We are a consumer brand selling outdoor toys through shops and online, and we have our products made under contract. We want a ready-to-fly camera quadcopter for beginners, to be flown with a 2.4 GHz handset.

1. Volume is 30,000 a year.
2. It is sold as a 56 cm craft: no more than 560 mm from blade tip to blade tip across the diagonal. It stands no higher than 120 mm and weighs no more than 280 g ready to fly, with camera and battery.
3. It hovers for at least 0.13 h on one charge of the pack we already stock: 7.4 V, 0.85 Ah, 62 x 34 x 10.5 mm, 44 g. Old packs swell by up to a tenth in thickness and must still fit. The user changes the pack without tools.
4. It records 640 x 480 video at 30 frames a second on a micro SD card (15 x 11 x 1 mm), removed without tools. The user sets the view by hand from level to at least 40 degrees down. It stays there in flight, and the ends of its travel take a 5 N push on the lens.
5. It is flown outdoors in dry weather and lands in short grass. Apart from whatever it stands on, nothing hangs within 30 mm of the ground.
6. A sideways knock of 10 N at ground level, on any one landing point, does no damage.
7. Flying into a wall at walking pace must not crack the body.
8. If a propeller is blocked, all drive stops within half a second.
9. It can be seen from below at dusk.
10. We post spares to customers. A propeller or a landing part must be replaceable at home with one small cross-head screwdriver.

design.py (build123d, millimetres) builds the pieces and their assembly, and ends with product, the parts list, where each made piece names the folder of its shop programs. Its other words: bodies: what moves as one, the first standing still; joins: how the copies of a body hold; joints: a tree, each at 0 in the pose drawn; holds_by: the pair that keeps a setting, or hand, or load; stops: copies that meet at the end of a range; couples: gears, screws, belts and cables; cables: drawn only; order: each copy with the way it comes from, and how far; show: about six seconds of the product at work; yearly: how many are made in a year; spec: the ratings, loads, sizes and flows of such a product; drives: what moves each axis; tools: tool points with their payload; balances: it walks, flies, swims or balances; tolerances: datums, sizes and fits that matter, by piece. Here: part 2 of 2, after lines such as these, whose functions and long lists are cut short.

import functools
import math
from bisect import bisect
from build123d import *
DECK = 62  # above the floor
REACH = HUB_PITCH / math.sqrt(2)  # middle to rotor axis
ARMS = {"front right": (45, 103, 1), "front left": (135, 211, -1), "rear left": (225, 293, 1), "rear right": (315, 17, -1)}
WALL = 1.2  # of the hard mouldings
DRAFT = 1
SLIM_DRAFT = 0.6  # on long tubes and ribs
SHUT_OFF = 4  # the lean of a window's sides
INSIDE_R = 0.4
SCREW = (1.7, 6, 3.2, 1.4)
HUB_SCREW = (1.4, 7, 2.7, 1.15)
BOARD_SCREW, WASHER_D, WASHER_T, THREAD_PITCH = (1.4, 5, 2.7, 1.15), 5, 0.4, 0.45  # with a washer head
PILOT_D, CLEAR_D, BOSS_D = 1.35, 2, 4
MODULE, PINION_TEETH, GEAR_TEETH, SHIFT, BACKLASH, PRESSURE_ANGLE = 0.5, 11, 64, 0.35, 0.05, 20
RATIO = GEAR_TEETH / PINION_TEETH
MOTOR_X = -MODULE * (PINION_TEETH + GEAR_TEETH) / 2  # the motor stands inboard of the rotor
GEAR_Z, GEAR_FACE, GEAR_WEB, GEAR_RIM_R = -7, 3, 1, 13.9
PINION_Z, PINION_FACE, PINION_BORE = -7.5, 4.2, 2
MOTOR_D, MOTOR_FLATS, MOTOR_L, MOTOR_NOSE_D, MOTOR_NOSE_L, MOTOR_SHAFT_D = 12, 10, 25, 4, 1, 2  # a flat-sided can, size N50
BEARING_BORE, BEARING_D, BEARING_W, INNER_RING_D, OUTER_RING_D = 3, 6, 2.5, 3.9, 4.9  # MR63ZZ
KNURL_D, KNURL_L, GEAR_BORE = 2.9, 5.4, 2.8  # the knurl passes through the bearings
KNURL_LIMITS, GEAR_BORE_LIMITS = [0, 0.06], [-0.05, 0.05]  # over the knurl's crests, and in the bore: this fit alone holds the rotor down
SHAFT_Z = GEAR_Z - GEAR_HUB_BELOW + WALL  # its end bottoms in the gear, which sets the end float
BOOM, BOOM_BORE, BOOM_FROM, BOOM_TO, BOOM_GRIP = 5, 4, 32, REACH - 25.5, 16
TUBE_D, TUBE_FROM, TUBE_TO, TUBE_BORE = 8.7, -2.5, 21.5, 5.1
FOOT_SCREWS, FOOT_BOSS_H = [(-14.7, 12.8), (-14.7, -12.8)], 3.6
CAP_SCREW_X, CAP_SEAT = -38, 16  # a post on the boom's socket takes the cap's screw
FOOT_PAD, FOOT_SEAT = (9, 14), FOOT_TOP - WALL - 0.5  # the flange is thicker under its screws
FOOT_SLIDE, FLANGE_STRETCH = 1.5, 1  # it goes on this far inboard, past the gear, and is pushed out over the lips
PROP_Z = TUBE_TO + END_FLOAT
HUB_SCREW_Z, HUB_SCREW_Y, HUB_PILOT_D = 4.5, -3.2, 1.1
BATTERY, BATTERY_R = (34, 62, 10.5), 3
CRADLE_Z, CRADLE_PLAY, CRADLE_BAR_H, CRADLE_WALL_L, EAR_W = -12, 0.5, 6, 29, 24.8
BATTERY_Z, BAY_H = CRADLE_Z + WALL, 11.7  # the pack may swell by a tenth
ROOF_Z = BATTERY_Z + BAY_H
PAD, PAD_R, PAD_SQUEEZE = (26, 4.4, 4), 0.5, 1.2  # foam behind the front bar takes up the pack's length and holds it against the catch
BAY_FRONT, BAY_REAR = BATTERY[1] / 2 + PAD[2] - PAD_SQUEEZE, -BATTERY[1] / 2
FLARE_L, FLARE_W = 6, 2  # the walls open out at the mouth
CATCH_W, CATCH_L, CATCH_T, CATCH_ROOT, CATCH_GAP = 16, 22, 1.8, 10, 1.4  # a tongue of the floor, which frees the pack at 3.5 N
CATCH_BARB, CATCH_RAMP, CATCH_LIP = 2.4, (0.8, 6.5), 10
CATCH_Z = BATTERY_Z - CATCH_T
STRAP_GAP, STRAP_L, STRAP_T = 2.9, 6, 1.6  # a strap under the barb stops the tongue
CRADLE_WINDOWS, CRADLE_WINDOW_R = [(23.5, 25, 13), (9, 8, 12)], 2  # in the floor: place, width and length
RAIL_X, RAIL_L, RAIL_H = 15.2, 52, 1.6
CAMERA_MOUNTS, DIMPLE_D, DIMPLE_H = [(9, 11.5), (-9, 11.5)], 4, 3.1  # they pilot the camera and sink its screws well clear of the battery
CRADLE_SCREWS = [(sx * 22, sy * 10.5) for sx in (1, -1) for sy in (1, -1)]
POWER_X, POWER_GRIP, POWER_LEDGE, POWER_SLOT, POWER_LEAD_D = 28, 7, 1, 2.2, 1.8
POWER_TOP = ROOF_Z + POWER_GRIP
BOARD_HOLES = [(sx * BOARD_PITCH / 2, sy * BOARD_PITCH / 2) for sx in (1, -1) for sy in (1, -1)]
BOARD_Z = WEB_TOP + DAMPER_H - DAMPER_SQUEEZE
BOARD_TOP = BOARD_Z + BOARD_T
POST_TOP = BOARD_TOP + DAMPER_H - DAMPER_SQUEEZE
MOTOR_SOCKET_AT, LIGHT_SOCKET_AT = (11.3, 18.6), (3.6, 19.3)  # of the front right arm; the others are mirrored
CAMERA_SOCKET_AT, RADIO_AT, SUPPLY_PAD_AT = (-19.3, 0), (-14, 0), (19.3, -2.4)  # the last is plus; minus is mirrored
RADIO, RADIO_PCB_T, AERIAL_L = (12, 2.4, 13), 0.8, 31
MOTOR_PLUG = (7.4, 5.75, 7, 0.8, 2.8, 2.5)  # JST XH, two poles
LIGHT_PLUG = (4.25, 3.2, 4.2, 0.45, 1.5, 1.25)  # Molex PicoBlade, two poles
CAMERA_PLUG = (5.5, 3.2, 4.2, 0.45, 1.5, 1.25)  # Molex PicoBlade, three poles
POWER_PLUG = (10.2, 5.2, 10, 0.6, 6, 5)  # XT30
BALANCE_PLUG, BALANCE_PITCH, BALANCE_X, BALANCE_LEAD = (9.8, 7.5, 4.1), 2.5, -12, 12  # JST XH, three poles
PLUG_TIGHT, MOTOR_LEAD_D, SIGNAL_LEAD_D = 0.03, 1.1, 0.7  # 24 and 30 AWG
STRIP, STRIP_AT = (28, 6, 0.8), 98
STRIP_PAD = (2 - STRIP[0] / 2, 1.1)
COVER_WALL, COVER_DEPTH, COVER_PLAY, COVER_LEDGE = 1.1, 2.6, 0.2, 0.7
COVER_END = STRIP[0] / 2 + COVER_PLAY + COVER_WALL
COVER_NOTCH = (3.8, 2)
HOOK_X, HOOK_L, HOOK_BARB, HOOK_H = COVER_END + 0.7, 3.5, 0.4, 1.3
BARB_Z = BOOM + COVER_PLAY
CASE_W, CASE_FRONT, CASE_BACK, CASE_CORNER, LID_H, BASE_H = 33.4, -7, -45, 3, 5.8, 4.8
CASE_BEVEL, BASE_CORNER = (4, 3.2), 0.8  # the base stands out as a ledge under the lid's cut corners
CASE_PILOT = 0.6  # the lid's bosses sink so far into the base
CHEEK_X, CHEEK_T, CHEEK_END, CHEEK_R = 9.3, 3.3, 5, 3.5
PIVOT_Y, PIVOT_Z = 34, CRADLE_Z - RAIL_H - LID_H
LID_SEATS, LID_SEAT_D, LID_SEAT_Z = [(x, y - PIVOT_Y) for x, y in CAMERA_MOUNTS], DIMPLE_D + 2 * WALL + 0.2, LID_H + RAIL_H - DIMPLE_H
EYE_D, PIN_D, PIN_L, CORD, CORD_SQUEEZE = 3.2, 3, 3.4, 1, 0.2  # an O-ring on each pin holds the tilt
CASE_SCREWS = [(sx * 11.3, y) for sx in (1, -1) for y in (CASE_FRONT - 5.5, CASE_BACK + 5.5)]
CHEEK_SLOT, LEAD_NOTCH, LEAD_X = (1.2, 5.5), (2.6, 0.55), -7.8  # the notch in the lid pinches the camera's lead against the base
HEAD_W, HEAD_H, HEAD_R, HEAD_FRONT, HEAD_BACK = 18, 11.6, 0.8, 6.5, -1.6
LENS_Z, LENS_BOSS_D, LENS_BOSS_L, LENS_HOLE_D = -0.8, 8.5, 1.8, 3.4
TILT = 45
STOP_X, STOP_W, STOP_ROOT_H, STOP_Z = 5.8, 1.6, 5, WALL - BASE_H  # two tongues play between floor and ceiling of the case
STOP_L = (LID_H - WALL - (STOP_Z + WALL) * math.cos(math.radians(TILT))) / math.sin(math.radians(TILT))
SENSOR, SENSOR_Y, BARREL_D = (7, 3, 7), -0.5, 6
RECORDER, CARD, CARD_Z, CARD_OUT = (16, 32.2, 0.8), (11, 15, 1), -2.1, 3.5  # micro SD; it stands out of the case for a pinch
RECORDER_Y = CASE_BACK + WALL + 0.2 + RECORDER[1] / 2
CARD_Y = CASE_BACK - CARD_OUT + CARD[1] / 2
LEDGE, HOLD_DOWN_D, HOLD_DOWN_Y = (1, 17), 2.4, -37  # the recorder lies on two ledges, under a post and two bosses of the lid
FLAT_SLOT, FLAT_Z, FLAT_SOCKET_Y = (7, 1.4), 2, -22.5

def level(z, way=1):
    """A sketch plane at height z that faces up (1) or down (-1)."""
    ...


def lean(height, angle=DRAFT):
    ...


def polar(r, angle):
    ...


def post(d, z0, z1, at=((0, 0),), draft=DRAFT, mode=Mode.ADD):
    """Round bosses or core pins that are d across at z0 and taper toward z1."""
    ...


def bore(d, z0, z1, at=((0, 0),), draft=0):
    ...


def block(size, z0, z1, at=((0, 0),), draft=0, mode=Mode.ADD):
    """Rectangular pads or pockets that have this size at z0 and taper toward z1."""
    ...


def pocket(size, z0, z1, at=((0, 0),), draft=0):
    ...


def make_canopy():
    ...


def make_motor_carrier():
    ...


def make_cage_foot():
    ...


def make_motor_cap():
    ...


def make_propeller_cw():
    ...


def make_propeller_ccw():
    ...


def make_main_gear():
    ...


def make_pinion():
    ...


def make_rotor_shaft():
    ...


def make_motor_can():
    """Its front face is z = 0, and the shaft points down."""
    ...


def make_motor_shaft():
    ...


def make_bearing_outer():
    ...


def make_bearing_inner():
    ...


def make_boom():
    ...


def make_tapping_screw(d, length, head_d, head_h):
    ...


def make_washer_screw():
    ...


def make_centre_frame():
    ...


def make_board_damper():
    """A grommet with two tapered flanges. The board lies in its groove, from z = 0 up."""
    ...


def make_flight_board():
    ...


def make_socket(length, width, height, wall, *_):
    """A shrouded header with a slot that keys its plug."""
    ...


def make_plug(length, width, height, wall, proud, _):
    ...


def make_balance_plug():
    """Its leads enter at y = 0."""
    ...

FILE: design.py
def make_radio_module():
    length, width, height = RADIO
    with BuildPart() as radio:
        block((length - 1.5, width), 0, 2.5)  # header
        block((length, RADIO_PCB_T), 2.5, height)
        block((4, 1), 4, 8, [(-2, 0.9)])  # transceiver
        block((3.2, 1), 4, 6.5, [(3, 0.9)])  # crystal
    return radio.part


def make_light_board():
    with BuildPart() as board:
        block(STRIP[:2], 0, STRIP[2])
    return board.part


def cover_room():
    """The light board's seat in its cover, the room for its lamps, and a notch for the leads at either end."""
    length, width = STRIP[0] + 2 * COVER_PLAY, STRIP[1] + 2 * COVER_PLAY
    with BuildPart() as room:
        block((length, width - 2 * COVER_LEDGE), 0, -COVER_DEPTH)
        fillet(room.edges().group_by(Axis.Z)[0], INSIDE_R)
        block((length, width), 0, -STRIP[2])
        block((2 * COVER_END + 0.4, COVER_NOTCH[0]), 0, -COVER_NOTCH[1], draft=SHUT_OFF)
    return room.part


def cover_hook():
    """One of the four arms that snap over the boom. It stands beyond the cover's end."""
    bottom, inner, outer = -COVER_DEPTH - COVER_WALL, BOOM / 2, BOOM / 2 + COVER_WALL
    with BuildPart() as hook:
        with BuildSketch(Plane.YZ.offset(COVER_END - 1)):
            Polygon((inner + 0.1, bottom), (outer + 0.15, bottom), (outer + 0.25, 0), (outer, BARB_Z + HOOK_H), (inner + 0.1, BARB_Z + HOOK_H),
                    (inner - HOOK_BARB, BARB_Z + 0.4), (inner - HOOK_BARB, BARB_Z), (inner, BARB_Z), align=None)
        extrude(amount=2 * HOOK_L)
        with BuildSketch(Plane.XZ):
            root, end, top = COVER_END - 0.7, HOOK_X + HOOK_L, BARB_Z + HOOK_H
            Polygon((root, bottom), (end - lean(bottom), bottom), (end, 0), (end - lean(top), top), (HOOK_X + lean(top), top), (HOOK_X, 0), (root, 0), align=None)
        extrude(amount=BOOM, both=True, mode=Mode.INTERSECT)
    return hook.part


def make_light_cover():
    with BuildPart() as cover:
        add(cover_hook())
        mirror(about=Plane.XZ)
        mirror(about=Plane.YZ)
        block((2 * COVER_END, STRIP[1] + 2 * (COVER_PLAY + COVER_WALL)), 0, -COVER_DEPTH - COVER_WALL, draft=DRAFT)
        add(cover_room(), mode=Mode.SUBTRACT)
    return cover.part


# ---------------------------------------------------------------- battery and cradle
def make_battery():
    width, length, height = BATTERY
    with BuildPart() as battery:
        block((width, length), 0, height)
        fillet(battery.edges().filter_by(Axis.Y), BATTERY_R)
        fillet(battery.faces().filter_by(Axis.Y).edges(), 0.5)
    return battery.part


def make_battery_pad():
    with BuildPart() as pad:
        with BuildSketch():
            RectangleRounded(*PAD[:2], PAD_R)
        extrude(amount=PAD[2])
    return pad.part


def cradle_body(inset, past=0):
    """The outside of the cradle (inset 0) or the room in it, flared at the mouth and running on past it."""
    half, front, rear = BATTERY[0] / 2 + CRADLE_PLAY + WALL - inset, BAY_FRONT + WALL - inset, BAY_REAR - WALL
    side = [(half + FLARE_W * (1 + past / FLARE_L), rear - past), (half, rear + FLARE_L), (half, front)]
    with BuildPart() as body:
        with BuildSketch(level(CRADLE_Z + inset)):
            Polygon(*side, *[(-x, y) for x, y in side[::-1]], align=None)
        extrude(amount=ROOF_Z - CRADLE_Z - inset, taper=-DRAFT)
    return body.part


def cradle_room():
    """The battery's room in the cradle, open at the top and the rear, with the dimples for the camera's screws."""
    with BuildPart() as room:
        add(cradle_body(WALL, WALL))
        fillet(room.edges().group_by(Axis.Z)[0], INSIDE_R)
        post(DIMPLE_D, BATTERY_Z, BATTERY_Z - DIMPLE_H, CAMERA_MOUNTS)
    return room.part


def catch_slots():
    """The slots on either side of the tongue, round at its root."""
    with BuildPart() as slots:
        with BuildSketch(level(CATCH_Z)):
            with Locations(*[(side * (CATCH_W + CATCH_GAP) / 2, BAY_REAR) for side in (1, -1)]):
                SlotOverall(2 * CATCH_L, CATCH_GAP, rotation=90)
        extrude(amount=CATCH_T)
    return slots.part


def strap_tunnel(length=STRAP_L):
    """The room between tongue and strap, which opens toward the rear."""
    with BuildPart() as tunnel:
        with BuildSketch(facing(BAY_REAR + STRAP_L, -1)):
            with Locations((0, CATCH_Z - STRAP_GAP / 2)):
                Rectangle(CATCH_W + 2 * CATCH_GAP, STRAP_GAP)
        extrude(amount=length)
    return tunnel.part


def cradle_above(far=60):
    """All that lies above the cradle's rim, which rises from the front bar to the ears, and falls to the floor at the mouth."""
    low, half, mouth = CRADLE_Z + CRADLE_BAR_H, CRADLE_WALL_L / 2, BAY_REAR - WALL
    with BuildPart() as above:
        with BuildSketch(Plane.YZ):
            Polygon((-far, BATTERY_Z), (mouth, BATTERY_Z), (mouth + WALL, low), (-half - 4, low), (-half - 0.5, ROOF_Z), (half + 0.5, ROOF_Z), (half + 4, low), (far, low), (far, 10), (-far, 10), align=None)
        extrude(amount=far, both=True)
    return above.part


def make_battery_cradle():
    root = BAY_REAR + CATCH_L
    with BuildPart() as cradle:
        add(cradle_body(0))
        block((2 * EAR_W, CRADLE_WALL_L - 1), ROOF_Z - WALL, ROOF_Z)
        block((WALL, RAIL_L), CRADLE_Z, CRADLE_Z - RAIL_H, [(side * RAIL_X, 0) for side in (1, -1)])
        post(DIMPLE_D + 2 * WALL, CRADLE_Z, CRADLE_Z - DIMPLE_H, CAMERA_MOUNTS)
        block((2 * RAIL_X, CATCH_ROOT), CRADLE_Z, CATCH_Z, [(0, root + CATCH_ROOT / 2)])  # the floor is as thick as the tongue at its root
        block((CATCH_W + 2 * (CATCH_GAP + STRAP_T), STRAP_L), CRADLE_Z, CATCH_Z - STRAP_GAP - STRAP_T, [(0, BAY_REAR + STRAP_L / 2)], DRAFT)
        add(strap_tunnel(), mode=Mode.SUBTRACT)
        add(cradle_above(), mode=Mode.SUBTRACT)
        add(cradle_room(), mode=Mode.SUBTRACT)
        add(catch_slots(), mode=Mode.SUBTRACT)
        with BuildSketch(Plane.YZ):  # the catch: a barb with a ramp on the tongue, and a lip to press
            barb_z, lip = BATTERY_Z + CATCH_BARB, BAY_REAR - CATCH_LIP
            Polygon((lip, CATCH_Z), (root, CATCH_Z), (root, BATTERY_Z), (BAY_REAR, BATTERY_Z), (BAY_REAR, barb_z), (BAY_REAR - CATCH_RAMP[0], barb_z), (BAY_REAR - CATCH_RAMP[1], BATTERY_Z),
                    (lip + CATCH_T, BATTERY_Z), (lip, BATTERY_Z - CATCH_T / 2), align=None)
        extrude(amount=CATCH_W / 2, both=True)
        with BuildSketch(level(CRADLE_Z)):
            for y, *size in CRADLE_WINDOWS:
                with Locations((0, y)):
                    RectangleRounded(*size, CRADLE_WINDOW_R)
        extrude(amount=WALL, mode=Mode.SUBTRACT)
        bore(CLEAR_D, ROOF_Z - WALL, ROOF_Z, CRADLE_SCREWS)
        bore(CLEAR_D, CRADLE_Z - DIMPLE_H, CRADLE_Z, CAMERA_MOUNTS)
    return cradle.part


# ---------------------------------------------------------------- camera
def case_body(way, inset=0):
    """The outside (inset 0) or the room of the camera's lid (way 1) or base (way -1), without the cheeks."""
    height, half = (LID_H if way > 0 else BASE_H) - inset, CASE_W / 2 - inset
    front, back = CASE_FRONT - inset, CASE_BACK + inset
    corner = CASE_CORNER - 0.6 * inset if way > 0 or inset else BASE_CORNER
    with BuildPart() as body:
        with BuildSketch(level(0, way)):
            outline = [(half, back), (half, front - corner), (half - corner, front)]
            Polygon(*[(x, way * y) for x, y in (outline + [(-x, y) for x, y in outline[::-1]])[::way]], align=None)
        extrude(amount=height, taper=DRAFT)
        for side in (1, -1) if way < 0 else ():
            split(bisect_by=Plane((side * (CASE_W / 2 - CASE_BEVEL[0]), 0, -BASE_H), z_dir=(-side * CASE_BEVEL[1], 0, CASE_BEVEL[0])).offset(inset))
    return body.part


def case_hollows(way):
    """The room in lid or base: with half an eye and a core slot in each cheek, the window for the head's tongues, and the notch for the lead or the card."""
    height = LID_H if way > 0 else BASE_H
    with BuildPart() as hollows:
        add(case_body(way, WALL))
        fillet(hollows.faces().sort_by(Axis.Z)[-1 if way > 0 else 0].edges(), INSIDE_R)
        block((2 * STOP_X + STOP_W + 1.5, 3), 0, way * (height - WALL), [(0, CASE_FRONT - 1)], SHUT_OFF)
        block(CHEEK_SLOT, 0, way * (height - 2), [(side * (CHEEK_X + CHEEK_T / 2), CASE_FRONT + 0.5) for side in (1, -1)], SLIM_DRAFT)
        Cylinder(EYE_D / 2, CASE_W, rotation=(0, 90, 0))
        Cylinder(PIN_D / 2 + CORD - CORD_SQUEEZE, 2 * (CHEEK_X + CORD + 0.1), rotation=(0, 90, 0))
        if way > 0:
            block((LEAD_NOTCH[0], 2 * WALL), 0, LEAD_NOTCH[1], [(LEAD_X, CASE_BACK + WALL)])
        else:
            block((CARD[0] + 1, 2 * WALL), 0, CARD_Z - 0.3, [(0, CASE_BACK + WALL)])
    return hollows.part


def case_half(way):
    """What lid and base share: the shell and its two cheeks."""
    height = LID_H if way > 0 else BASE_H
    with BuildPart() as half:
        block((CHEEK_T, CHEEK_END - CASE_FRONT + 1), 0, way * height, [(side * (CHEEK_X + CHEEK_T / 2), (CHEEK_END + CASE_FRONT - 1) / 2) for side in (1, -1)], DRAFT)
        fillet(half.edges().filter_by(Axis.X).group_by(Axis.Z)[-1 if way > 0 else 0].group_by(Axis.Y)[-1], CHEEK_R)
        add(case_body(way))
        add(case_hollows(way), mode=Mode.SUBTRACT)
    return half.part


def make_camera_lid():
    with BuildPart() as lid:
        add(case_half(1))
        post(LID_SEAT_D + 2 * WALL, LID_H - WALL, LID_SEAT_Z - WALL, LID_SEATS)
        post(BOSS_D, LID_H - WALL, 0, LID_SEATS)
        post(HOLD_DOWN_D, LID_H - WALL, 0, [(0, HOLD_DOWN_Y)])
        post(BOSS_D, LID_H - WALL, -CASE_PILOT, CASE_SCREWS)
        bore(LID_SEAT_D, LID_H, LID_SEAT_Z, LID_SEATS)
        bore(PILOT_D, 0, LID_H, LID_SEATS)
        bore(PILOT_D + 0.05, -CASE_PILOT, LID_H, CASE_SCREWS, SLIM_DRAFT)
    return lid.part


def make_camera_base():
    well_d, floor, stop_y = SCREW[2] + 0.6, WALL - BASE_H, RECORDER_Y + RECORDER[1] / 2 + 0.7
    with BuildPart() as base:
        post(well_d + 2.2, -BASE_H, 0, CASE_SCREWS)
        add(case_body(-1), mode=Mode.INTERSECT)
        add(case_half(-1))
        block(LEDGE, floor, -RECORDER[2], [(side * (RECORDER[0] / 2 - 0.6), (CASE_FRONT + CASE_BACK) / 2) for side in (1, -1)])
        block((2 * CASE_SCREWS[0][0], 1.1), floor, 0, [(0, stop_y)], SLIM_DRAFT)
        bore(well_d, -BASE_H, -WALL - CASE_PILOT, CASE_SCREWS, DRAFT)
        bore(BOSS_D, 0, -CASE_PILOT, CASE_SCREWS)
        bore(CLEAR_D, -BASE_H, 0, CASE_SCREWS)
    return base.part


def facing(y, way=1):
    """A sketch plane across the camera's axis at y that faces forward (1) or back (-1); its x is the camera's."""
    return Plane((0, y, 0), x_dir=(1, 0, 0), z_dir=(0, way, 0))


def head_room():
    with BuildPart() as room:
        with BuildSketch(facing(HEAD_BACK)):
            Rectangle(HEAD_W - 2 * WALL + 0.2, HEAD_H - 2 * WALL + 0.2)
        extrude(amount=HEAD_FRONT - WALL - HEAD_BACK, taper=DRAFT)
        with BuildSketch(facing(HEAD_FRONT - WALL)):
            with Locations((0, -LENS_Z)):
                Circle(BARREL_D / 2 + 0.1)
        extrude(amount=LENS_BOSS_L)
    return room.part


def make_camera_head():
    with BuildPart() as head:
        for way, length, taper in ((1, HEAD_FRONT, DRAFT), (-1, -HEAD_BACK, 0)):
            with BuildSketch(facing(0, way)):
                RectangleRounded(HEAD_W, HEAD_H, HEAD_R)
            extrude(amount=length, taper=taper)
        with BuildSketch(facing(HEAD_FRONT)):
            with Locations((0, -LENS_Z)):
                Circle(LENS_BOSS_D / 2)
        extrude(amount=LENS_BOSS_L, taper=5)
        Cylinder(PIN_D / 2, HEAD_W + 2 * PIN_L, rotation=(0, 90, 0))
        add(head_room(), mode=Mode.SUBTRACT)
        with BuildSketch(facing(0)):
            with Locations((0, -LENS_Z)):
                Circle(LENS_HOLE_D / 2)
        extrude(amount=HEAD_FRONT + LENS_BOSS_L, mode=Mode.SUBTRACT)
    return head.part


def stop_tongue():
    """A wedge, deep at its root: its underside lies on the floor of the case, and its tip meets the ceiling."""
    root = HEAD_BACK - WALL
    with BuildPart() as tongue:
        for y, top in ((root, STOP_Z + STOP_ROOT_H), (-STOP_L, STOP_Z + WALL)):
            bottom = STOP_Z + math.copysign(lean(CASE_FRONT - y, SLIM_DRAFT), CASE_FRONT - y)
            with BuildSketch(facing(y, -1)):
                with Locations((0, (top + bottom) / 2)):
                    Rectangle(STOP_W - 2 * lean(root - y), top - bottom)
        loft()
    return tongue.part


def make_head_back():
    with BuildPart() as back:
        with BuildSketch(facing(HEAD_BACK, -1)):
            RectangleRounded(HEAD_W, HEAD_H, HEAD_R)
        extrude(amount=WALL)
        with BuildSketch(facing(HEAD_BACK)):  # spigots
            with Locations(*[(side * (HEAD_W / 2 - WALL - 0.5), 0) for side in (1, -1)]):
                Rectangle(1, HEAD_H - 2 * WALL)
        extrude(amount=WALL)
        with Locations(*[(side * STOP_X, 0, 0) for side in (1, -1)]):
            add(stop_tongue())
        with BuildSketch(facing(HEAD_BACK, -1)):  # slot for the flat cable
            with Locations((0, FLAT_Z)):
                Rectangle(*FLAT_SLOT)
        extrude(amount=WALL, mode=Mode.SUBTRACT)
    return back.part


def make_friction_ring():
    with BuildPart() as ring:
        Torus((PIN_D + CORD) / 2, CORD / 2)
    return ring.part


def make_camera_sensor():
    """The image sensor in its holder, with the lens barrel."""
    with BuildPart() as sensor:
        with BuildSketch(facing(0)):
            Rectangle(SENSOR[0], SENSOR[2])
        extrude(amount=SENSOR[1])
        with BuildSketch(facing(0)):
            Circle(BARREL_D / 2)
        extrude(amount=HEAD_FRONT - WALL + LENS_BOSS_L - SENSOR_Y)
    return sensor.part


def make_recorder_board():
    width, length, thick = RECORDER
    holder_l = CARD_Y + CARD[1] / 2 + 0.8 - RECORDER_Y + length / 2
    with BuildPart() as recorder:
        block((width, length), -thick, 0)
        block((CARD[0] + 1.6, holder_l), -thick, CARD_Z - 0.3, [(0, (holder_l - length) / 2)])  # card holder
        pocket((CARD[0] - PLUG_TIGHT, CARD[1]), CARD_Z, CARD_Z + CARD[2] - PLUG_TIGHT, [(0, CARD_Y - RECORDER_Y)])
        block((9, 9), -thick, -thick - 1.2, [(0, 3)])  # video processor
        block((5, 4), -thick, -thick - 1.5, [(0, 11.5)])  # memory
        block((8, 3), 0, 1.2, [(0, FLAT_SOCKET_Y - RECORDER_Y)])  # socket for the flat cable
    return recorder.part


def make_memory_card():
    with BuildPart() as card:
        block(CARD[:2], 0, CARD[2])
    return card.part


# ---------------------------------------------------------------- assembly
FLIP = Rot(180, 0, 0)
CENTRE = Pos(0, 0, DECK)
CAMERA = CENTRE * Pos(0, PIVOT_Y, PIVOT_Z)
BOOMS = [CENTRE * Rot(0, 0, heading) for heading, _, _ in ARMS.values()]
DRIVES = [boom * Pos(REACH, 0, 0) for boom in BOOMS]
ROTORS = [Pos(drive.position) * Rot(0, 0, angle) for drive, (_, angle, _) in zip(DRIVES, ARMS.values())]
HANDS = [hand for _, _, hand in ARMS.values()]
QUADRANTS = [tuple(math.copysign(1, v) for v in polar(1, heading)) for heading, _, _ in ARMS.values()]
BEARING_SEATS = (TUBE_FROM, TUBE_TO - BEARING_W)
MOTOR_SOCKETS, LIGHT_SOCKETS = ([CENTRE * Pos(sx * x, sy * y, BOARD_TOP) * Rot(0, 0, 90 + 90 * sy) for sx, sy in QUADRANTS] for x, y in (MOTOR_SOCKET_AT, LIGHT_SOCKET_AT))
CAMERA_SOCKET = CENTRE * Pos(*CAMERA_SOCKET_AT, BOARD_TOP) * Rot(0, 0, -90)
POWER_SOCKET = CENTRE * Pos(POWER_X, 0, POWER_TOP) * Rot(0, 0, -90) * FLIP
BALANCE = CENTRE * Pos(BALANCE_X, BAY_REAR - BALANCE_LEAD, BATTERY_Z + BATTERY[2] / 2)

if __name__ == "__main__":
    carrier, foot, cap, boom, gear, pinion, shaft = make_motor_carrier(), make_cage_foot(), make_motor_cap(), make_boom(), make_main_gear(), make_pinion(), make_rotor_shaft()
    can, motor_shaft, outer, inner, cw, ccw = make_motor_can(), make_motor_shaft(), make_bearing_outer(), make_bearing_inner(), make_propeller_cw(), make_propeller_ccw()
    screw, hub_screw, board_screw = make_tapping_screw(*SCREW), make_tapping_screw(*HUB_SCREW), make_washer_screw()
    damper, strip, cover, ring = make_board_damper(), make_light_board(), make_light_cover(), make_friction_ring()
    motor_socket, motor_plug, light_socket, light_plug = make_socket(*MOTOR_PLUG), make_plug(*MOTOR_PLUG), make_socket(*LIGHT_PLUG), make_plug(*LIGHT_PLUG)
    assembly = Compound(children=[
        CENTRE * make_centre_frame(),  # Centre frame-1
        CENTRE * make_canopy(),  # Canopy-1
        *[at * Pos(BOOM_FROM, 0, BOOM / 2) * boom for at in BOOMS],  # Boom
        *[at * carrier for at in DRIVES],  # Motor carrier
        *[at * foot for at in DRIVES],  # Cage foot
        *[at * Pos(x, y, FOOT_SEAT) * FLIP * screw for at in DRIVES for x, y in FOOT_SCREWS],  # Foot screw
        *[at * cap for at in DRIVES],  # Motor cap
        *[at * Pos(CAP_SCREW_X, 0, CAP_SEAT + WALL) * screw for at in DRIVES],  # Cap screw
        *[at * Pos(MOTOR_X, 0, 0) * can for at, hand in zip(DRIVES, HANDS) if hand < 0],  # Motor can CW
        *[at * Pos(MOTOR_X, 0, 0) * can for at, hand in zip(DRIVES, HANDS) if hand > 0],  # Motor can CCW
        *[at * Pos(MOTOR_X, 0, 0) * motor_shaft for at, hand in zip(DRIVES, HANDS) if hand < 0],  # Motor shaft CW
        *[at * Pos(MOTOR_X, 0, 0) * motor_shaft for at, hand in zip(DRIVES, HANDS) if hand > 0],  # Motor shaft CCW
        *[at * Pos(MOTOR_X, 0, PINION_Z) * pinion for at in DRIVES],  # Pinion
        *[at * Pos(0, 0, GEAR_Z) * Rot(0, 0, 180 / GEAR_TEETH) * gear for at in DRIVES],  # Main gear
        *[at * Pos(0, 0, z) * outer for at in DRIVES for z in BEARING_SEATS],  # Bearing outer ring
        *[at * Pos(0, 0, z) * inner for at in DRIVES for z in BEARING_SEATS],  # Bearing inner ring
        *[at * Pos(0, 0, SHAFT_Z) * shaft for at in ROTORS],  # Rotor shaft
        *[at * Pos(0, 0, PROP_Z) * cw for at, hand in zip(ROTORS, HANDS) if hand < 0],  # Propeller CW
        *[at * Pos(0, 0, PROP_Z) * ccw for at, hand in zip(ROTORS, HANDS) if hand > 0],  # Propeller CCW
        *[at * Pos(0, HUB_SCREW_Y, PROP_Z + HUB_SCREW_Z) * Rot(90, 0, 0) * hub_screw for at in ROTORS],  # Hub screw
        *[at * Pos(STRIP_AT, 0, 0) * FLIP * strip for at in BOOMS],  # Light board
        *[at * Pos(STRIP_AT, 0, 0) * cover for at in BOOMS],  # Light cover
        *[CENTRE * Pos(x, y, BOARD_Z) * damper for x, y in BOARD_HOLES],  # Board damper
        CENTRE * Pos(0, 0, BOARD_Z) * make_flight_board(),  # Flight board-1
        *[CENTRE * Pos(x, y, POST_TOP) * board_screw for x, y in BOARD_HOLES],  # Board screw
        CENTRE * Pos(*RADIO_AT, BOARD_TOP) * Rot(0, 0, -90) * make_radio_module(),  # Radio module-1
        *[at * motor_socket for at in MOTOR_SOCKETS],  # Motor socket
        *[at * motor_plug for at in MOTOR_SOCKETS],  # Motor plug
        *[at * light_socket for at in LIGHT_SOCKETS],  # Light socket
        *[at * light_plug for at in LIGHT_SOCKETS],  # Light plug
        CAMERA_SOCKET * make_socket(*CAMERA_PLUG),  # Camera socket-1
        CAMERA_SOCKET * make_plug(*CAMERA_PLUG),  # Camera plug-1
        POWER_SOCKET * make_socket(*POWER_PLUG),  # Battery socket-1
        POWER_SOCKET * make_plug(*POWER_PLUG),  # Battery plug-1
        CENTRE * make_battery_cradle(),  # Battery cradle-1
        *[CENTRE * Pos(x, y, ROOF_Z - WALL) * FLIP * screw for x, y in CRADLE_SCREWS],  # Cradle screw
        CENTRE * Pos(0, BAY_FRONT, CRADLE_Z + CRADLE_BAR_H - PAD[1] / 2) * Rot(90, 0, 0) * make_battery_pad(),  # Battery pad-1
        CENTRE * Pos(0, 0, BATTERY_Z) * make_battery(),  # Battery-1
        BALANCE * make_balance_plug(),  # Balance plug-1
        CAMERA * make_camera_lid(),  # Camera lid-1
        CAMERA * make_camera_base(),  # Camera base-1
        *[CAMERA * Pos(x, y, -WALL - CASE_PILOT) * FLIP * screw for x, y in CASE_SCREWS],  # Case screw
        *[CENTRE * Pos(x, y, BATTERY_Z - DIMPLE_H) * screw for x, y in CAMERA_MOUNTS],  # Mount screw
        CAMERA * make_camera_head(),  # Camera head-1
        CAMERA * make_head_back(),  # Head back-1
        *[CAMERA * Pos(side * (CHEEK_X + CORD / 2), 0, 0) * Rot(0, 90, 0) * ring for side in (1, -1)],  # Friction ring
        CAMERA * Pos(0, SENSOR_Y, LENS_Z) * make_camera_sensor(),  # Camera sensor-1
        CAMERA * Pos(0, RECORDER_Y, 0) * make_recorder_board(),  # Recorder board-1
        CAMERA * Pos(0, CARD_Y, CARD_Z) * make_memory_card(),  # Memory card-1
    ])


# ---------------------------------------------------------------- product
UP, DOWN = [0, 0, 1], [0, 0, -1]
WHITE, GREY = "#f3f2ec plastic", "#d9dbe2 plastic"
MOTOR = "brushed DC motor, flat-sided can 12 x 10 x 25, with suppression, knurled shaft 2, 7.4 V, 2 A, 36000 rpm, 3.4 mN m"
# A motor's hand is seen on its shaft end, from below. Its rotor turns the other way, and so has the same hand seen from above.
MOTOR_HANDS = {"CW": ("clockwise", "red", "blue"), "CCW": ("anticlockwise", "white", "black")}  # and the colours of its plus and minus leads
BEARING = "ball bearing MR63ZZ 3 x 6 x 2.5"
NUMBERS = range(1, len(ARMS) + 1)


def made(name, material, finish):
    return {name: {"folder": name.lower().replace(" ", "_"), "material": material, "finish": finish}}


def bought(name, what, material, finish, grams):
    return {name: {"bought": what, "material": material, "finish": finish, "grams": grams}}


def copies(name, count):
    return [f"{name}-{k + 1}" for k in range(count)]


def pair(name, n):
    """The two copies that belong to arm n."""
    return [f"{name}-{2 * n - 1}", f"{name}-{2 * n}"]


def hand_of(n):
    return "CCW" if HANDS[n - 1] > 0 else "CW"


def handed(name, n):
    """The copy of a handed piece that belongs to arm n."""
    return f"{name} {hand_of(n)}-{HANDS[:n].count(HANDS[n - 1])}"


def motor(hand):
    turns, plus, minus = MOTOR_HANDS[hand]
    what = f"{MOTOR}, {turns} with its {plus} lead (pole 1) on plus and its {minus} lead (pole 2) on minus"
    return {**bought(f"Motor can {hand}", what, "steel, nickel plated", "nickel", 11.75), **bought(f"Motor shaft {hand}", what, "stainless steel", "steel", 0.75)}


def point(place, *p):
    return list((place * Pos(*p)).position)


def heading(place, *v):
    return list(Vector(point(place, *v)) - place.position)


def put(names, way=None, travel=20):
    return {"put": [names] if isinstance(names, str) else names, **({"from": way, "travel": travel} if way else {})}


def arm_steps(n):
    lower, upper = zip(pair("Bearing outer ring", n), pair("Bearing inner ring", n))
    return [
        {"group": f"motor {n}", "steps": [put([handed("Motor can", n), handed("Motor shaft", n)]), put(f"Pinion-{n}", DOWN, 10)]},
        {"group": f"arm {n}", "steps": [
            put(f"Motor carrier-{n}"), put(list(lower), DOWN, 8), put(list(upper), UP, 8), put(f"Rotor shaft-{n}", UP, 40), put(f"Main gear-{n}", DOWN, 15), put(f"@motor {n}", UP, 35),
            {"put": [f"Cage foot-{n}"], "path": [heading(BOOMS[n - 1], -FOOT_SLIDE, 0, 0), [0, 0, -20]]}, put(pair("Foot screw", n), DOWN, 70),
            put(f"Boom-{n}", heading(BOOMS[n - 1], -1, 0, 0), 25)]},
        put(f"@arm {n}", heading(BOOMS[n - 1], 1, 0, 0), 25),
    ]


def lead(d, colour, points, first, last, bodies=None):
    """A wire through points, which leaves and arrives in the given directions, and passes the others smoothly."""
    ways = [first, *(list((Vector(b) - Vector(p)).normalized() + (Vector(p) - Vector(a)).normalized()) for a, p, b in zip(points, points[1:], points[2:])), last]
    return {"d": d, "finish": f"{colour} plastic", "through": [[body, list(p), list(Vector(w).normalized())] for body, p, w in zip(bodies or ["frame"] * len(points), points, ways)]}


def arm_leads(n):
    """Motor pair and light pair of one arm: from their plugs, along the boom, to the brush cap and the light board.
    On every socket pole 1, at its own -x, is VBAT and takes the plus lead; pole 2 is the switched minus."""
    (sx, sy), at, hand, wires = QUADRANTS[n - 1], BOOMS[n - 1], HANDS[n - 1], []
    for pole, motor_colour, light_colour in zip((-1, 1), MOTOR_HANDS[hand_of(n)][1:], ("red", "black")):
        start = Vector(point(MOTOR_SOCKETS[n - 1], pole * MOTOR_PLUG[5] / 2, 0, MOTOR_PLUG[2] + MOTOR_PLUG[4]))
        side = pole * hand  # the two hands have their plus leads on opposite brushes
        along = [(35, side * 0.8 + sx * sy, BOARD_TOP + 13.2 + 0.5 * side), (45, side * 0.8, 18), (57, side * 0.8, 9), *((r, side * 0.8, BOOM + 0.7) for r in (69, 78, 118, 128)), (REACH - 47, side * 2.2, 7),
                 (REACH + CAP_SCREW_X, side * 3, 7.2), (REACH - 32.5, side * 2.2, 9.5), (REACH - 29.5, side * 1.2, 14.5), (REACH - 28.3, side * 1.2, 21), (REACH - 26.6, side * 1.2, 24.3),
                 (REACH - 23.6, side * 1.3, 25.65), (REACH + MOTOR_X - 1, side * 2.5, 25.2)]
        wires.append(lead(MOTOR_LEAD_D, motor_colour, [start, start + (4.5 * sx, 1.5 * sy + 0.6 * side * sx, 6.4 + 0.8 * side), *(point(at, *p) for p in along)], UP, heading(at, 1, 0, -0.3)))
        start = Vector(point(LIGHT_SOCKETS[n - 1], pole * LIGHT_PLUG[5] / 2, 0, LIGHT_PLUG[2] + LIGHT_PLUG[4]))
        along = [(35, pole * 1.5 + 1.5 * sx * sy, BOARD_TOP + 16), (45, pole * 2.4, 20), (55, pole * 3.2, 10), (62, pole * 3.4, 2.5), (67, pole * 2.8, -1), (73, pole * 1.2, -1.3),
                 (STRIP_AT + STRIP_PAD[0], pole * STRIP_PAD[1], -1.2)]
        over = [start + (2 * sx, sy, 8), start + (10 * sx, 3.5 * sy + 0.5 * pole * sx, 12.5)]
        wires.append(lead(SIGNAL_LEAD_D, light_colour, [start, *over, *(point(at, *p) for p in along)], UP, heading(at, 1, 0, 0)))
    return wires

def body_leads():
    wires, at = [], lambda *p: point(CENTRE, *p)
    plug_end = POWER_TOP - POWER_PLUG[2] - POWER_PLUG[4]
    for side, colour in ((1, "red"), (-1, "black")):
        x, y, pole, cell = SUPPLY_PAD_AT[0], side * SUPPLY_PAD_AT[1], -side * POWER_PLUG[5] / 2, BATTERY_Z + BATTERY[2] / 2 + side * 1.2
        low = plug_end - 10.5 + side * 1.8  # the pack's leads hang in a loop, long enough to draw the plug
        way = [(12, BAY_REAR, cell), (14.5, BAY_REAR - 7, cell), (22, BAY_REAR - 10, cell), (POWER_X + 1, BAY_REAR - 3, cell - 2), (POWER_X + 1, -20, low + 2), (POWER_X, pole - 9, low),
               (POWER_X, pole, plug_end)]
        wires.append(lead(POWER_LEAD_D, colour, [at(*p) for p in way], [0, -1, 0], UP))
        way = [(POWER_X, pole, POWER_TOP), *((x + 6.5 + dx, y, BOARD_TOP + 3 + dz) for dx, dz in (polar(6.5, 36 * k) for k in range(6))), (x, y, BOARD_TOP)]  # a loop leaves the board free
        wires.append(lead(POWER_LEAD_D, colour, [at(*p) for p in way], UP, DOWN))
    for k, colour in ((1, "red"), (0, "blue"), (-1, "black")):
        wires.append(lead(0.9, colour, [point(BALANCE, k * BALANCE_PITCH, y, 0) for y in (BALANCE_LEAD, 0)], [0, -1, 0], [0, -1, 0]))
    x, z = CAMERA_SOCKET_AT[0], BOARD_TOP + CAMERA_PLUG[2] + CAMERA_PLUG[4]
    for k, colour in ((1, "red"), (0, "black"), (-1, "yellow")):  # the camera's lead goes down beside the cradle's wall, clear of its mouth
        y, off, back = k * CAMERA_PLUG[5], k * 0.8, PIVOT_Y + CASE_BACK
        way = [(x, y, z), (x - 4.3, y, z + 4.3), (x - 9, y - 3, z - 1), (-29, -10 + off, 10), (-27, -14.5 + off, 1), (-22, -19 + off, -5), (-20, -20.5 + off, -11.5), (-15, -21 + off, -15.8),
               (-10 - off, -19.5 + off, -18.3), *((LEAD_X - off + dx, back + dy, PIVOT_Z + LEAD_NOTCH[1] / 2) for dx, dy in ((0, -4), (0, -1), (0, 2), (2, 5.5)))]
        wires.append(lead(SIGNAL_LEAD_D, colour, [at(*p) for p in way], UP, [0.8, 1, 0]))
    flat = [(0, SENSOR_Y, FLAT_Z), (0, HEAD_BACK - WALL, FLAT_Z), (0, -8, 3.9), (0, -12, 0.7), (0, -15.5, 3.9), (0, -19, 0.9), (0, FLAT_SOCKET_Y + 1.5, 0.6)]  # a wave gives it slack
    wires.append(lead(0.3, "orange", [point(CAMERA, *p) for p in flat], [0, -1, 0], [0, -1, 0], ["camera head"] * 2 + ["frame"] * 5))
    x, z = RADIO_AT[0], BOARD_TOP + RADIO[2]
    wires.append(lead(0.8, "white", [at(x, 4, z), at(x + 4, 4, z + 4), at(x + AERIAL_L - 2, 4, z + 4)], UP, [1, 0, 0]))
    return wires


product = {
    "name": "Camera quadcopter drone, toy, 56 cm",
    "yearly": 30000,
    "pieces": {
        **made("Canopy", "foam", "#f6f6f3 plastic"),
        **made("Centre frame", "PA6-GF30", WHITE),
        **made("Motor carrier", "PA6", WHITE),
        **made("Cage foot", "PA6", WHITE),
        **made("Motor cap", "ABS", WHITE),
        **made("Propeller CW", "PP", "#f1efe4 plastic"),
        **made("Propeller CCW", "PP", "#f1efe4 plastic"),
        **made("Main gear", "acetal (POM)", WHITE),
        **made("Pinion", "brass C360", "brass"),
        **made("Rotor shaft", "stainless steel 304", "stainless steel"),
        **made("Light cover", "PC", "clear"),
        **made("Light board", "FR4", "white plastic"),
        **made("Flight board", "FR4", "green plastic"),
        **made("Battery pad", "foam", "dark grey plastic"),
        **made("Battery cradle", "ABS", GREY),
        **made("Camera lid", "ABS", GREY),
        **made("Camera base", "ABS", GREY),
        **made("Camera head", "ABS", GREY),
        **made("Head back", "ABS", GREY),
        **bought("Boom", "pultruded carbon tube 5 x 5, bore 4, cut to length", "carbon fibre", "black plastic", 2.46),
        **motor("CW"),
        **motor("CCW"),
        **bought("Board damper", "damping grommet for flight controllers, M3 x 6.6, for a 4 mm hole, 30 Shore A", "silicone", "black rubber", 0.11),
        **bought("Bearing outer ring", BEARING, "bearing steel", "steel", 0.17),
        **bought("Bearing inner ring", BEARING, "bearing steel", "steel", 0.1),
        **bought("Battery", "lithium polymer battery 2S, 7.4 V, 0.85 Ah, 25 C, 62 x 34 x 10.5, with protection board", "lithium polymer", "#1238b8 plastic", 44),
        **bought("Radio module", "2.4 GHz radio module nRF24L01 mini, upright, 3.3 V, with wire aerial; 8 pins at 1.27: VCC, GND, CE, CSN, SCK, MOSI, MISO, IRQ", "FR4", "green paint", 0.6),
        **bought("Recorder board", "video recorder circuit board 640 x 480, 30 fps, 5 V 0.15 A, with push-pull micro SD holder", "FR4", "green paint", 1.7),
        **bought("Camera sensor", "camera module 0.3 MP with 70 degree lens and flat cable", "plastic and glass", "black plastic", 0.4),
        **bought("Memory card", "micro SD card 15 x 11 x 1", "plastic", "black plastic", 0.25),
        **bought("Motor socket", "JST XH header B2B-XH-A, 2 poles, 3 A", "PA66", "white plastic", 0.22),
        **bought("Motor plug", "JST XH plug XHP-2, 2 poles, 3 A", "PA66", "white plastic", 0.17),
        **bought("Light socket", "Molex PicoBlade header 53047, 2 poles, 1 A", "PA66", "white plastic", 0.05),
        **bought("Light plug", "Molex PicoBlade plug 51021, 2 poles, 1 A", "PA66", "white plastic", 0.04),
        **bought("Camera socket", "Molex PicoBlade header 53047, 3 poles, 1 A", "PA66", "white plastic", 0.06),
        **bought("Camera plug", "Molex PicoBlade plug 51021, 3 poles, 1 A", "PA66", "white plastic", 0.05),
        **bought("Battery socket", "XT30U-M connector, 2 poles, 15 A, on the flight board's leads", "PA66", "yellow plastic", 0.8),
        **bought("Battery plug", "XT30U-F connector, 2 poles, 15 A, on the battery's leads", "PA66", "yellow plastic", 0.8),
        **bought("Balance plug", "JST XH plug XHP-3, 3 poles, on the battery's charging leads", "PA66", "white plastic", 0.25),
        **{f"{name} screw": {"bought": f"TAPPING {SCREW[0]}x{SCREW[1]}"} for name in ("Foot", "Cap", "Cradle", "Case", "Mount")},
        "Board screw": {"bought": f"washer-head tapping screw for plastics PWB {BOARD_SCREW[0]} x {BOARD_SCREW[1]}, washer {WASHER_D}", "material": "steel, nickel plated", "finish": "nickel", "grams": 0.14,
                        "threads": [{"male": True, "d": BOARD_SCREW[0], "pitch": -THREAD_PITCH, "from": [0, 0, 0], "to": [0, 0, -BOARD_SCREW[1]]}]},
        "Friction ring": {"bought": f"ORING {PIN_D}x{CORD}"},
        "Hub screw": {"bought": f"TAPPING {HUB_SCREW[0]}x{HUB_SCREW[1]}"},
    },
    "tolerances": {
        "Rotor shaft": {"features": [{"at": [KNURL_D / 2, 0, KNURL_L / 2], "size": KNURL_LIMITS}]},
        "Main gear": {"features": [{"at": [GEAR_BORE / 2, 0, GEAR_FACE / 2], "size": GEAR_BORE_LIMITS}]},
    },
    "bodies": {
        "frame": ["Centre frame-1"],
        **{f"rotor {arm}": [f"Rotor shaft-{n}", f"Main gear-{n}", handed("Propeller", n), f"Hub screw-{n}", *pair("Bearing inner ring", n)] for n, arm in zip(NUMBERS, ARMS)},
        **{f"motor {arm}": [handed("Motor shaft", n), f"Pinion-{n}"] for n, arm in zip(NUMBERS, ARMS)},
        "camera head": ["Camera head-1", "Head back-1", "Camera sensor-1", *copies("Friction ring", 2)],
    },
    "joins": [
        *(join for n in NUMBERS for join in (
            [f"Boom-{n}", "Centre frame-1", "glue"],  # toughened epoxy; the square seats carry the twist
            [f"Boom-{n}", f"Motor carrier-{n}", "glue"],
            [handed("Motor can", n), f"Motor carrier-{n}", "press"],  # a push fit by hand; its flats key it, and the cap shuts it in
            [f"Pinion-{n}", handed("Motor shaft", n), "press"],
            [f"Main gear-{n}", f"Rotor shaft-{n}", "press"],
            *([ring, f"Motor carrier-{n}", "press"] for ring in pair("Bearing outer ring", n)),
            [f"Light board-{n}", f"Boom-{n}", "glue"],
            [f"Light cover-{n}", f"Boom-{n}", "snap"],
            [f"Motor socket-{n}", "Flight board-1", "solder"],
            [f"Light socket-{n}", "Flight board-1", "solder"],
            # Plugs and the memory card go in and out by hand: their spring contacts hold them, not a tight housing
            [f"Motor plug-{n}", f"Motor socket-{n}", "press"],
            [f"Light plug-{n}", f"Light socket-{n}", "press"],
        )),
        ["Radio module-1", "Flight board-1", "solder"],
        ["Camera socket-1", "Flight board-1", "solder"],
        ["Camera plug-1", "Camera socket-1", "press"],
        ["Battery socket-1", "Centre frame-1", "glue"],
        ["Battery plug-1", "Battery socket-1", "press"],
        ["Battery pad-1", "Battery cradle-1", "glue"],
        ["Battery-1", "Battery cradle-1", "snap"],
        ["Head back-1", "Camera head-1", "glue"],
        ["Camera sensor-1", "Camera head-1", "glue"],
        *([ring, "Camera head-1", "press"] for ring in copies("Friction ring", 2)),  # slipped on; it is the eye that squeezes each onto its pin
        ["Memory card-1", "Recorder board-1", "press"],
    ],
    "joints": [
        *({"name": f"rotor {arm}", "type": "hinge", "on": "frame", "moves": f"rotor {arm}", "at": point(at, 0, 0, TUBE_TO / 2), "axis": UP} for arm, at in zip(ARMS, DRIVES)),
        *({"name": f"motor {arm}", "type": "hinge", "on": "frame", "moves": f"motor {arm}", "at": point(at, MOTOR_X, 0, MOTOR_L / 2), "axis": UP} for arm, at in zip(ARMS, DRIVES)),
        {"name": "camera tilt", "type": "hinge", "on": "frame", "moves": "camera head", "at": point(CAMERA, 0, 0, 0), "axis": [-1, 0, 0], "range": [0, TILT], "holds_by": ["Friction ring-1", "Camera base-1"]},
    ],
    "stops": [{"joint": "camera tilt", "at": 0, "between": ["Head back-1", "Camera base-1"]}, {"joint": "camera tilt", "at": TILT, "between": ["Head back-1", "Camera lid-1"]}],
    "couples": [{"follows": f"motor {arm}", "drive": f"rotor {arm}", "ratio": -RATIO, "between": [f"Pinion-{n}", f"Main gear-{n}"]} for n, arm in zip(NUMBERS, ARMS)],
    # At its limit of 2 A a motor gives 3.4 mN m, and turns its rotor at 4,700 rpm through the 5.8 : 1 stage; it bears two thirds of that torque for a whole flight.
    # Hovering with the payload takes 10 mN m at each rotor.
    "drives": [{"joint": f"rotor {arm}", "by": [handed("Motor can", n), handed("Motor shaft", n)], "rated": 0.012, "peak": 0.0178, "speed": 28200, "brake": False} for n, arm in zip(NUMBERS, ARMS)],
    "tools": [{"on": "Battery cradle-1", "at": point(CENTRE, 0, 0, CRADLE_Z), "payload_kg": 0.03}],
    "balances": True,  # it flies
    # Rails: VBAT, 7.4 V from the battery through its XT30 plug, which is the main switch, and the 12 A fuse F1, 8.3 A at full throttle;
    # +5V, 0.15 A, from U4; +3V3, 0.05 A, from U3.
    # Motors: switched by Q1 to Q4 with 3 A diodes D1 to D4, through the 3 A plugs J1 to J4 and a 24 AWG pair along each boom; pole 1 is VBAT and takes the red or white lead.
    # The controller reads each motor's shunt, R31 to R34, in every pulse (20 kHz) and holds it to 2 A. A blocked motor (0.89 ohm, 9.4 A unchecked) reaches that
    # at a quarter of full duty: after 0.2 s there, all four are cut until the throttle is closed.
    # Arm lights: 20 mA each on VBAT, switched by Q5, through J5 to J8 and a 0.7 pair to each light board.
    # The motion sensor U2 (I2C) and the radio A1 (SPI, wire aerial) are on +3V3. The firmware cuts the motors; there is no stop button.
    "cables": [*(wire for n in NUMBERS for wire in arm_leads(n)), *body_leads()],
    "order": [
        put("Centre frame-1"),
        *(step for n in NUMBERS for step in arm_steps(n)),
        put(copies("Light board", 4), DOWN, 10),
        put(copies("Light cover", 4), DOWN, 15),
        {"group": "flight board", "steps": [put("Flight board-1"), put([*copies("Motor socket", 4), *copies("Light socket", 4), "Camera socket-1", "Radio module-1"], UP, 10),
                                            put(copies("Board damper", 4), UP, 10)]},
        put("@flight board", UP, 25),
        put(copies("Board screw", 4), UP, 25),
        put("Battery socket-1", DOWN, 10),
        put([*copies("Motor plug", 4), *copies("Light plug", 4), "Camera plug-1"], UP, 20),
        {"group": "head", "steps": [put("Camera head-1"), put("Camera sensor-1", [0, -1, 0], 15), put("Head back-1", [0, -1, 0], 10), put("Friction ring-1", [1, 0, 0], 8), put("Friction ring-2", [-1, 0, 0], 8)]},
        {"group": "camera", "steps": [put("Camera base-1"), put("Recorder board-1", UP, 10), put("@head", UP, 12), put("Camera lid-1", UP, 12), put(copies("Case screw", 4), DOWN, 15)]},
        {"group": "cradle", "steps": [put("Battery cradle-1"), put("@camera", DOWN, 10), put(copies("Mount screw", 2), UP, 25), put("Battery pad-1", [0, -1, 0], 10)]},
        put("@cradle", DOWN, 20),
        put(copies("Cradle screw", 4), DOWN, 35),
        put("Canopy-1", UP, 45),
        put(copies("Motor cap", 4), UP, 25),
        put(copies("Cap screw", 4), UP, 25),
        put([handed("Propeller", n) for n in NUMBERS], UP, 25),
        *(put(f"Hub screw-{n}", heading(ROTORS[n - 1], 0, -1, 0), 20) for n in NUMBERS),
        put("Memory card-1", [0, -1, 0], 20),
        put(["Battery-1", "Balance plug-1"], [0, -1, 0], 100),
        put("Battery plug-1", DOWN, 15),
    ],
    "show": [
        {"light": True, "seconds": 0.5},
        {"move": {"camera tilt": TILT}, "seconds": 1},
        {"move": {f"rotor {arm}": 360 * hand for arm, hand in zip(ARMS, HANDS)}, "seconds": 1.2},
        {"move": {f"rotor {arm}": 2880 * hand for arm, hand in zip(ARMS, HANDS)}, "seconds": 3, "steady": True},
        {"move": {"camera tilt": 0}, "seconds": 0.8},
    ],
    "spec": {
        "grams": 220,
        "volts": 7.4,
        "watts": 29,  # hovering
        "run_hours": 0.13,
        "use": "toy, outdoor",
    },
}
